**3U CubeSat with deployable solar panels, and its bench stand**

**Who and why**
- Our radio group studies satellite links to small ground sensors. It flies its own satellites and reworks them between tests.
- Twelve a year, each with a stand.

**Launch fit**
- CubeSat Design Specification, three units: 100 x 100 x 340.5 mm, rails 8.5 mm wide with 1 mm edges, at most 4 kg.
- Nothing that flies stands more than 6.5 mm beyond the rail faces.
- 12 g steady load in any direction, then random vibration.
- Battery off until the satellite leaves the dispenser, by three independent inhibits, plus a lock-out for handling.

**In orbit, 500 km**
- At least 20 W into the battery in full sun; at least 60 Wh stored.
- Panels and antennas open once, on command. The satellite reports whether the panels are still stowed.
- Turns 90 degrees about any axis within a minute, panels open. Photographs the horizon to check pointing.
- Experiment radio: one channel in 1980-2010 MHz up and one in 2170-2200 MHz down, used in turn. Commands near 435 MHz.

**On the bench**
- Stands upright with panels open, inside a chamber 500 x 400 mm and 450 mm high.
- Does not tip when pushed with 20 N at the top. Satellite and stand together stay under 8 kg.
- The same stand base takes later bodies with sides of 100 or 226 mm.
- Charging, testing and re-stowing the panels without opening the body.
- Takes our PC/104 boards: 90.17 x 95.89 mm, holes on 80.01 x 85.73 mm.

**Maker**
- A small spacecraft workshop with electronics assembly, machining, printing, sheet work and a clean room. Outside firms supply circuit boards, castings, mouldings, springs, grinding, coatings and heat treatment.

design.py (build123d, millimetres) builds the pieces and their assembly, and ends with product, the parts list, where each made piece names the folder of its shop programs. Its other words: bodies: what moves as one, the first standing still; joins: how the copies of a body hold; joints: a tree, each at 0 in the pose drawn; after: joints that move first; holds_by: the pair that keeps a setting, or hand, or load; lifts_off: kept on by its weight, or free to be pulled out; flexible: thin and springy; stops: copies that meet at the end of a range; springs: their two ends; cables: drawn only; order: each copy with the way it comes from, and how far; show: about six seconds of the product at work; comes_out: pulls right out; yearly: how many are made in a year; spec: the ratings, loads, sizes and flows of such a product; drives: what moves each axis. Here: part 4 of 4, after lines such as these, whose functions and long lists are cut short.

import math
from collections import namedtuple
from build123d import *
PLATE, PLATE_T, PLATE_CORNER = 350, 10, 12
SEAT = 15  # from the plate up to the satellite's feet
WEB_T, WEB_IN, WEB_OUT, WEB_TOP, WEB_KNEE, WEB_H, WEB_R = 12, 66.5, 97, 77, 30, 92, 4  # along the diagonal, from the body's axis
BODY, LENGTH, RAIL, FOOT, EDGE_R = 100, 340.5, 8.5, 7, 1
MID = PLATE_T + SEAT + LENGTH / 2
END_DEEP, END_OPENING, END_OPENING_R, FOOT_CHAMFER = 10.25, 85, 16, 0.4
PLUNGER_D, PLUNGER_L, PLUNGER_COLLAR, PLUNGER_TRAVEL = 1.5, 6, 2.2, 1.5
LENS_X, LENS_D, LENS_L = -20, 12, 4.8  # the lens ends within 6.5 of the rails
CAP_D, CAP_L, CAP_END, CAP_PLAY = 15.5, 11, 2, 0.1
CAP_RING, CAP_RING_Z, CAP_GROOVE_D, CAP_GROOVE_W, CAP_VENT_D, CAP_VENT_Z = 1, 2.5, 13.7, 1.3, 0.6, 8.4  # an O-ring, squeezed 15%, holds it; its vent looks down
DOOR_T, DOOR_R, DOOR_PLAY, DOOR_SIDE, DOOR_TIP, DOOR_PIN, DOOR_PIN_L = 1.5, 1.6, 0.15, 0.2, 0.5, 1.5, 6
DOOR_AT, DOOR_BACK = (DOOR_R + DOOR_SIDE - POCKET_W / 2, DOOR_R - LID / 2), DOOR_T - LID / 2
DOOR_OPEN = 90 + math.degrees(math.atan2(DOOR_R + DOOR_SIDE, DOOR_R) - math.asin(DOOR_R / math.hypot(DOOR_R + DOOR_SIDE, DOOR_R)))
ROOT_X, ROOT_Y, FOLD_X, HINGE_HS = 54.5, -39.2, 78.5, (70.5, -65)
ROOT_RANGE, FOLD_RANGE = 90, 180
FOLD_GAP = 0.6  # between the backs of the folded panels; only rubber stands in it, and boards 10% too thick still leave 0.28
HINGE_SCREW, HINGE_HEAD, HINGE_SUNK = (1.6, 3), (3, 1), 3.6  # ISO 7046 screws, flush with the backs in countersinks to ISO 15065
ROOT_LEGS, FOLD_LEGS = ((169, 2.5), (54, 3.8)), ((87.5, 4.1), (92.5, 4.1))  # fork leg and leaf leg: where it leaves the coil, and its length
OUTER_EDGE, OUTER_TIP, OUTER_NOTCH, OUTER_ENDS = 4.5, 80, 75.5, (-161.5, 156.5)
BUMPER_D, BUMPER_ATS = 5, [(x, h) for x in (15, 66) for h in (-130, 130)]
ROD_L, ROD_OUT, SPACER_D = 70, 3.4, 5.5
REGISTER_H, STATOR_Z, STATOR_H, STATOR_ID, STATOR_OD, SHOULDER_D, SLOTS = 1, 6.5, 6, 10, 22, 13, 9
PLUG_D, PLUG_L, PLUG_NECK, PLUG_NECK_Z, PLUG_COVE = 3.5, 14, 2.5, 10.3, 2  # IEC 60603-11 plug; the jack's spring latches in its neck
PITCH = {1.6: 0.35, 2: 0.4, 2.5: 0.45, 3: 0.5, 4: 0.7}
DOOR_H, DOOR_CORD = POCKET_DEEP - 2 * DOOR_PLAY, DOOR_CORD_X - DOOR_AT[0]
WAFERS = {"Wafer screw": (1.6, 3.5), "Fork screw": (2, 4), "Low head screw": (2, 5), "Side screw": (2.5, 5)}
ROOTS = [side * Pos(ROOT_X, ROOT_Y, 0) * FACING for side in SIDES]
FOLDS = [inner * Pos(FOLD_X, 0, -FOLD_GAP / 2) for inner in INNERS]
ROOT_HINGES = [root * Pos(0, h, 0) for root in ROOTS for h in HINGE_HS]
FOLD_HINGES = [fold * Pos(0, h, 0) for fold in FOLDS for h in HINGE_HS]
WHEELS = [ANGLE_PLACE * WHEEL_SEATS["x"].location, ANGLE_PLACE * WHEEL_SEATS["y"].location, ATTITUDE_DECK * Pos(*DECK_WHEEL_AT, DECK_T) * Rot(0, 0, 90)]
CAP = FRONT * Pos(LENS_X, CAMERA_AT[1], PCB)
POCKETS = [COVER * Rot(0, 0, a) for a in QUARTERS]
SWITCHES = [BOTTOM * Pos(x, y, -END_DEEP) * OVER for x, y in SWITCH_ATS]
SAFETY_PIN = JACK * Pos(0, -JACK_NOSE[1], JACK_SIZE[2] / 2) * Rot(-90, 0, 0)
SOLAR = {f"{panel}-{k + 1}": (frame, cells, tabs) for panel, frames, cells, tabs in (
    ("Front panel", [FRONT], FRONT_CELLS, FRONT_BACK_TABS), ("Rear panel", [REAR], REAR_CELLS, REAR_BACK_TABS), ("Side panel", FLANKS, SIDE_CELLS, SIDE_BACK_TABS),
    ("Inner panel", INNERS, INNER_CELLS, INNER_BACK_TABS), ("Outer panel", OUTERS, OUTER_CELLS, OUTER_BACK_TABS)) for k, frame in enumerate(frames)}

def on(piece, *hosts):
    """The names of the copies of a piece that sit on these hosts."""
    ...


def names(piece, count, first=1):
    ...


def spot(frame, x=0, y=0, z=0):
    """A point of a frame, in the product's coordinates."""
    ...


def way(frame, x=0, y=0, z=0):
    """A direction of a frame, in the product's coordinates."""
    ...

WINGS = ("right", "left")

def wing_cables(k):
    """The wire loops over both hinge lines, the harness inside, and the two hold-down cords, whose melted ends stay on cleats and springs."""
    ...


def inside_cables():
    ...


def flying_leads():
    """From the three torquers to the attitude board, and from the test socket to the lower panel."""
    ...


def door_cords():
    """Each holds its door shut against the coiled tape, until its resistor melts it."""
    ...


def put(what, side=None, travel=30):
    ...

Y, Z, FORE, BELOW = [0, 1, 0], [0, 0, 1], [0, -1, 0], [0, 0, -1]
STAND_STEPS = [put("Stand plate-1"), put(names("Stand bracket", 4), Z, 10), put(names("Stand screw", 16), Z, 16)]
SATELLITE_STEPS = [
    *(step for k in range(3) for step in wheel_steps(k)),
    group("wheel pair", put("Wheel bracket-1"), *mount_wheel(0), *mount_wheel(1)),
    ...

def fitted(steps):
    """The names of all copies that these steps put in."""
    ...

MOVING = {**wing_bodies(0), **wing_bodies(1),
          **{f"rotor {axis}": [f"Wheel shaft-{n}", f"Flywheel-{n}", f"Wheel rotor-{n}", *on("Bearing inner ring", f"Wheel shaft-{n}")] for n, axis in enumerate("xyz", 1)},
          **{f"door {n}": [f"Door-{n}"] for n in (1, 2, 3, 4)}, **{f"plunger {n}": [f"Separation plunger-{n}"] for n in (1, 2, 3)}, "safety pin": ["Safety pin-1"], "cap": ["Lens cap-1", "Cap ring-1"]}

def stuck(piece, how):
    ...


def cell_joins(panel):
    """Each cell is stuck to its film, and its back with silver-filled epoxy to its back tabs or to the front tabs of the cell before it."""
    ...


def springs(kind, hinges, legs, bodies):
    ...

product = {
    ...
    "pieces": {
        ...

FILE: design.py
        "Cleat washer": {"bought": "ISO 7092 small washer 2.2 x 4.5 x 0.3", "material": "stainless steel 304", "finish": "stainless steel", "grams": 0.03},
        "Cap ring": {"bought": f"ORING {LENS_D}x{CAP_RING}"},
        "Bumper": {"bought": f"FOOT {BUMPER_D}x{FOLD_GAP}"},
        "Door pin": {"bought": f"ISO2338 {DOOR_PIN}x{DOOR_PIN_L}", "finish": "stainless steel"},
        "Stack rod": {"bought": f"ROD M3x{ROD_L}", "finish": "stainless steel"},
        **{piece: {"bought": f"JCIS 10-70 type 2 pan head screw M{d} x {length}, cross recess", "material": "stainless steel 304", "finish": "stainless steel", "grams": round(0.007 * d * d * length, 2),
                   "threads": [{"male": True, "d": d, "pitch": PITCH[d], "from": [0, 0, 0], "to": [0, 0, -length]}]} for piece, (d, length) in WAFERS.items()},

        "Hinge screw": {"bought": "ISO 7046 countersunk screw M1.6 x 3, cross recess", "material": "stainless steel 304", "finish": "stainless steel", "grams": 0.05,
                        "threads": [{"male": True, "d": HINGE_SCREW[0], "pitch": PITCH[HINGE_SCREW[0]], "from": [0, 0, -HINGE_HEAD[1]], "to": [0, 0, -HINGE_SCREW[1]]}]},
        "Socket screw": {"bought": "ISO7045 M2x4", "finish": "gold"},
        **{piece: {"bought": size, "finish": "stainless steel"} for piece, size in {
            "Stand screw": "ISO4762 M4x12", "Rail screw": "ISO10642 M2.5x6", "Plate screw": "ISO10642 M2.5x5", "Cover screw": "ISO10642 M2x10", "Button screw": "ISO7380 M2.5x5",
            "Pan screw": "ISO7045 M2x5", "Cap screw": "ISO4762 M2.5x8", "Holder screw": "ISO4762 M2.5x6", "Base screw": "ISO7380 M2.5x6", "Wheel screw": "ISO4762 M2x8",
            "Cleat screw": "ISO4762 M2x3", "Access screw": "ISO4762 M3x20", "Board screw": "ISO4762 M3x35", "Stack nut": "ISO4032 M3"}.items()},
    },
    "bodies": {"stand": fitted(STAND_STEPS), "frame": [name for name in fitted(SATELLITE_STEPS) if name not in sum(MOVING.values(), [])], **MOVING},
    # Every screw and nut is also locked with a thread compound, which is not listed
    "joins": [
        *(join for piece in ("Cell tabs", "Back tab", "Photodiode", "Thermistor", "Burn resistor", "Cord cleat") for join in stuck(piece, "solder")),
        *(join for panel in SOLAR for join in cell_joins(panel)),
        *(join for piece in ("Cell film", "Rest pad", "Saddle", "Skid", "Snubber", "Bumper", "Root staking", "Land staking", "Fold staking") for join in stuck(piece, "glue")),
        *([f"Hinge pin-{m}", fork, "press"] for m, fork in enumerate(names("Root fork", 4) + names("Fold fork", 4), 1)),
        *(join for n in (1, 2, 3) for join in (
            [f"Wheel stator-{n}", f"Wheel hub-{n}", "glue"], [f"Wheel nut-{n}", f"Wheel hub-{n}", "glue"], [f"Wheel rotor-{n}", f"Flywheel-{n}", "glue"], [f"Wheel shaft-{n}", f"Flywheel-{n}", "press"],
            *([copy, f"Wheel shaft-{n}", "press"] for copy in on("Bearing inner ring", f"Wheel shaft-{n}")))),
        *([strip, cell, "weld"] for n in (1, 2) for strip in on("Nickel strip", f"layer-{n}") for cell in on("Battery cell", f"layer-{n}")),
        *([cell, holder, "glue"] for cell in names("Battery cell", 8) for holder in names("Cell holder", 2)),  # the welded pack is changed as a whole
        *(["Battery heater-1", cell, "glue"] for cell in on("Battery cell", "layer-1")),
        *([pin, "Top cover-1", "glue"] for pin in names("Door pin", 4)),
        *(join for n in (1, 2, 3, 4) for join in ([f"Tape antenna-{n}", f"Tape post-{n}", "solder"], [f"Tape post-{n}", "Antenna board-1", "solder"])),
        ["Pack fuse-1", "Nickel strip-2", "solder"], ["Tap resistor-1", "Nickel strip-3", "solder"], ["Sun sensor-1", "Bottom plate-1", "glue"],
        *(join for feed in names("Feed", 2) for join in ([feed, "Antenna base-1", "press"], [feed, "Patch-1", "solder"])),
        ["Stack socket-1", "Power board-1", "solder"], ["Stack header-2", "Radio board-1", "solder"], ["Air coil-1", "Attitude board-1", "glue"],
        ["Stack socket-2", "Computer board-1", "solder"], ["Stack header-1", "Computer board-1", "solder"],  # on this board the two are one stack-through part
        ["Safety jack-1", "Access board-1", "solder"], ["Umbilical socket-1", "Access board-1", "solder"], ["Tape-1", "Front panel-1", "glue"],
    ],
    "joints": [
        {"name": "off the stand", "type": "slide", "on": "stand", "moves": "frame", "at": [0, 0, PLATE_T + SEAT], "axis": Z, "range": [0, WEB_H - SEAT], "lifts_off": True, "comes_out": True},
        *(joint for wing, root, fold in zip(WINGS, ROOTS, FOLDS) for joint in (
            {"name": f"{wing} root", "type": "hinge", "on": "frame", "moves": f"{wing} inner", "at": spot(root), "axis": way(root, y=1), "range": [0, ROOT_RANGE], "after": {f"{wing} fold": FOLD_RANGE}},
            {"name": f"{wing} fold", "type": "hinge", "on": f"{wing} inner", "moves": f"{wing} outer", "at": spot(fold), "axis": way(fold, y=1), "range": [0, FOLD_RANGE]})),
        *({"name": f"wheel {axis}", "type": "hinge", "on": "frame", "moves": f"rotor {axis}", "at": spot(wheel, z=STATOR_Z), "axis": way(wheel, z=1)} for axis, wheel in zip("xyz", WHEELS)),
        *({"name": f"antenna door {n}", "type": "hinge", "on": "frame", "moves": f"door {n}", "at": spot(pocket, *DOOR_AT, DOOR_H / 2), "axis": BELOW, "range": [0, round(DOOR_OPEN, 1)], "holds_by": "load"}
          for n, pocket in enumerate(POCKETS, 1)),
        *({"name": f"separation {n}", "type": "slide", "on": "frame", "moves": f"plunger {n}", "at": spot(switch, z=-FOOT - END_DEEP), "axis": Z, "range": [0, PLUNGER_TRAVEL]} for n, switch in enumerate(SWITCHES, 1)),
        {"name": "safety pin", "type": "slide", "on": "frame", "moves": "safety pin", "at": spot(SAFETY_PIN), "axis": FORE, "range": [0, PLUG_L + 5], "comes_out": True},  # the jack's spring latches in its neck
        {"name": "lens cap", "type": "slide", "on": "frame", "moves": "cap", "at": spot(CAP), "axis": FORE, "range": [0, CAP_L], "comes_out": True, "holds_by": ["Cap ring-1", "Camera-1"]},
    ],
    "stops": [{"joint": "off the stand", "at": 0, "between": ["Bottom frame-1", "Stand bracket-1"]}] + [stop for k, wing in enumerate(WINGS) for stop in (
        {"joint": f"{wing} root", "at": 0, "between": [f"Root leaf-{2 * k + 1}", f"Root fork-{2 * k + 1}"]},
        {"joint": f"{wing} root", "at": ROOT_RANGE, "between": [f"Inner panel-{k + 1}", f"Saddle-{2 * k + 1}"]},
        {"joint": f"{wing} fold", "at": 0, "between": [f"Fold leaf-{2 * k + 1}", f"Fold fork-{2 * k + 1}"]},
        {"joint": f"{wing} fold", "at": FOLD_RANGE, "between": [f"Outer panel-{k + 1}", f"Bumper-{4 * k + 1}"]})],
    "springs": [*springs("Root", ROOT_HINGES, ROOT_LEGS, lambda wing: ("frame", f"{wing} inner")), *springs("Fold", FOLD_HINGES, FOLD_LEGS, lambda wing: (f"{wing} inner", f"{wing} outer"))],
    "drives": [{"joint": f"wheel {axis}", "by": [f"Wheel stator-{n}", f"Wheel rotor-{n}"], "rated": 0.001, "peak": 0.002, "speed": 42000, "brake": False} for n, axis in enumerate("xyz", 1)],
    # Rails: seven-cell strings, 16.5 V 0.45 A each, through blocking diodes to the charger: 3.1 A at most, up to 8.13 V, and only from 0 to 45 C by its own thermistor between the cells.
    # The computer steers the strings from 12.6 to 21 V, to the peak of power, and can halt the charger. The front string, 9.4 V, feeds the battery through a switch that is closed only while that charges.
    # Battery, 7.2 V 75 Wh, with a 7 A fuse on the pack, an 8 A plug, a protector and a 5 A fuse;
    # 5 V 2 A and 3.3 V 2 A from the power board's converters, over the PC/104 bus; a watchdog cycles the 3.3 V. Each branch of the battery rail has a resettable fuse.
    # The lower bus harness takes the battery rail, through a switch and a current monitor on the power board, to the attitude board, which has its own two rails,
    # and a switch and a resettable fuse for each payload radio (5 V; 0.5 A listening, 0.75 A sending). The radio on the patch's long axis listens, the other sends, in turn.
    # Wheel motors (7.2 V, 0.3 A peak; three-phase bridges that drive and brake, commutated from the Hall sensors), camera, bottom sun sensor, test socket and both payload radios
    # have a harness each to the attitude board; the torquers (5 V, 0.1 A) are soldered to it.
    # Each tongue has a first and a spare burn resistor (7.2 V, 0.24 A), on two lines with a switch each on the power board, through the side panels and the root loops;
    # the doors' (0.24 A) are switched on the antenna board.
    # Stop circuit: four transistors lie in series with the battery, each with its own contact: the safety pin's jack and two separation switches in the supply, the third switch in the return.
    # Harnesses are drawn as bundles, without their plugs, lacing and the slack that lets a panel be lifted off
    "cables": [*wing_cables(0), *wing_cables(1), *inside_cables(), *flying_leads(), *door_cords()],
    "order": [*STAND_STEPS, *SATELLITE_STEPS, put("@satellite", Z, WEB_H)],
    "show": [
        {"move": {f"{wing} fold": FOLD_RANGE for wing in WINGS}, "seconds": 1.2},
        {"move": {f"{wing} root": ROOT_RANGE for wing in WINGS}, "seconds": 1},
        {"move": {f"{wing} root": 0 for wing in WINGS}, "seconds": 1},
        {"move": {f"{wing} fold": 0 for wing in WINGS}, "seconds": 1.2},
        {"move": {**{f"antenna door {n}": 90 for n in (1, 2, 3, 4)}, **{f"wheel {axis}": 1440 for axis in "xyz"}}, "seconds": 1.6, "steady": True},
    ],
    # Mass: an estimate, 3.2 kg for the satellite and 3.4 kg for its stand.
    "spec": {"size": [2 * (ROOT_X + FOLD_X + OUTER_TIP), PLATE, MID + LENGTH / 2], "grams": 6600, "volts": 7.2, "hot": {"Battery heater-1": 30},
             "loads": [{"joint": f"{wing} {hinge}", "newtons": 2} for wing in WINGS for hinge in ("root", "fold")]},  # a wing is only handled on the ground, by its edge
}
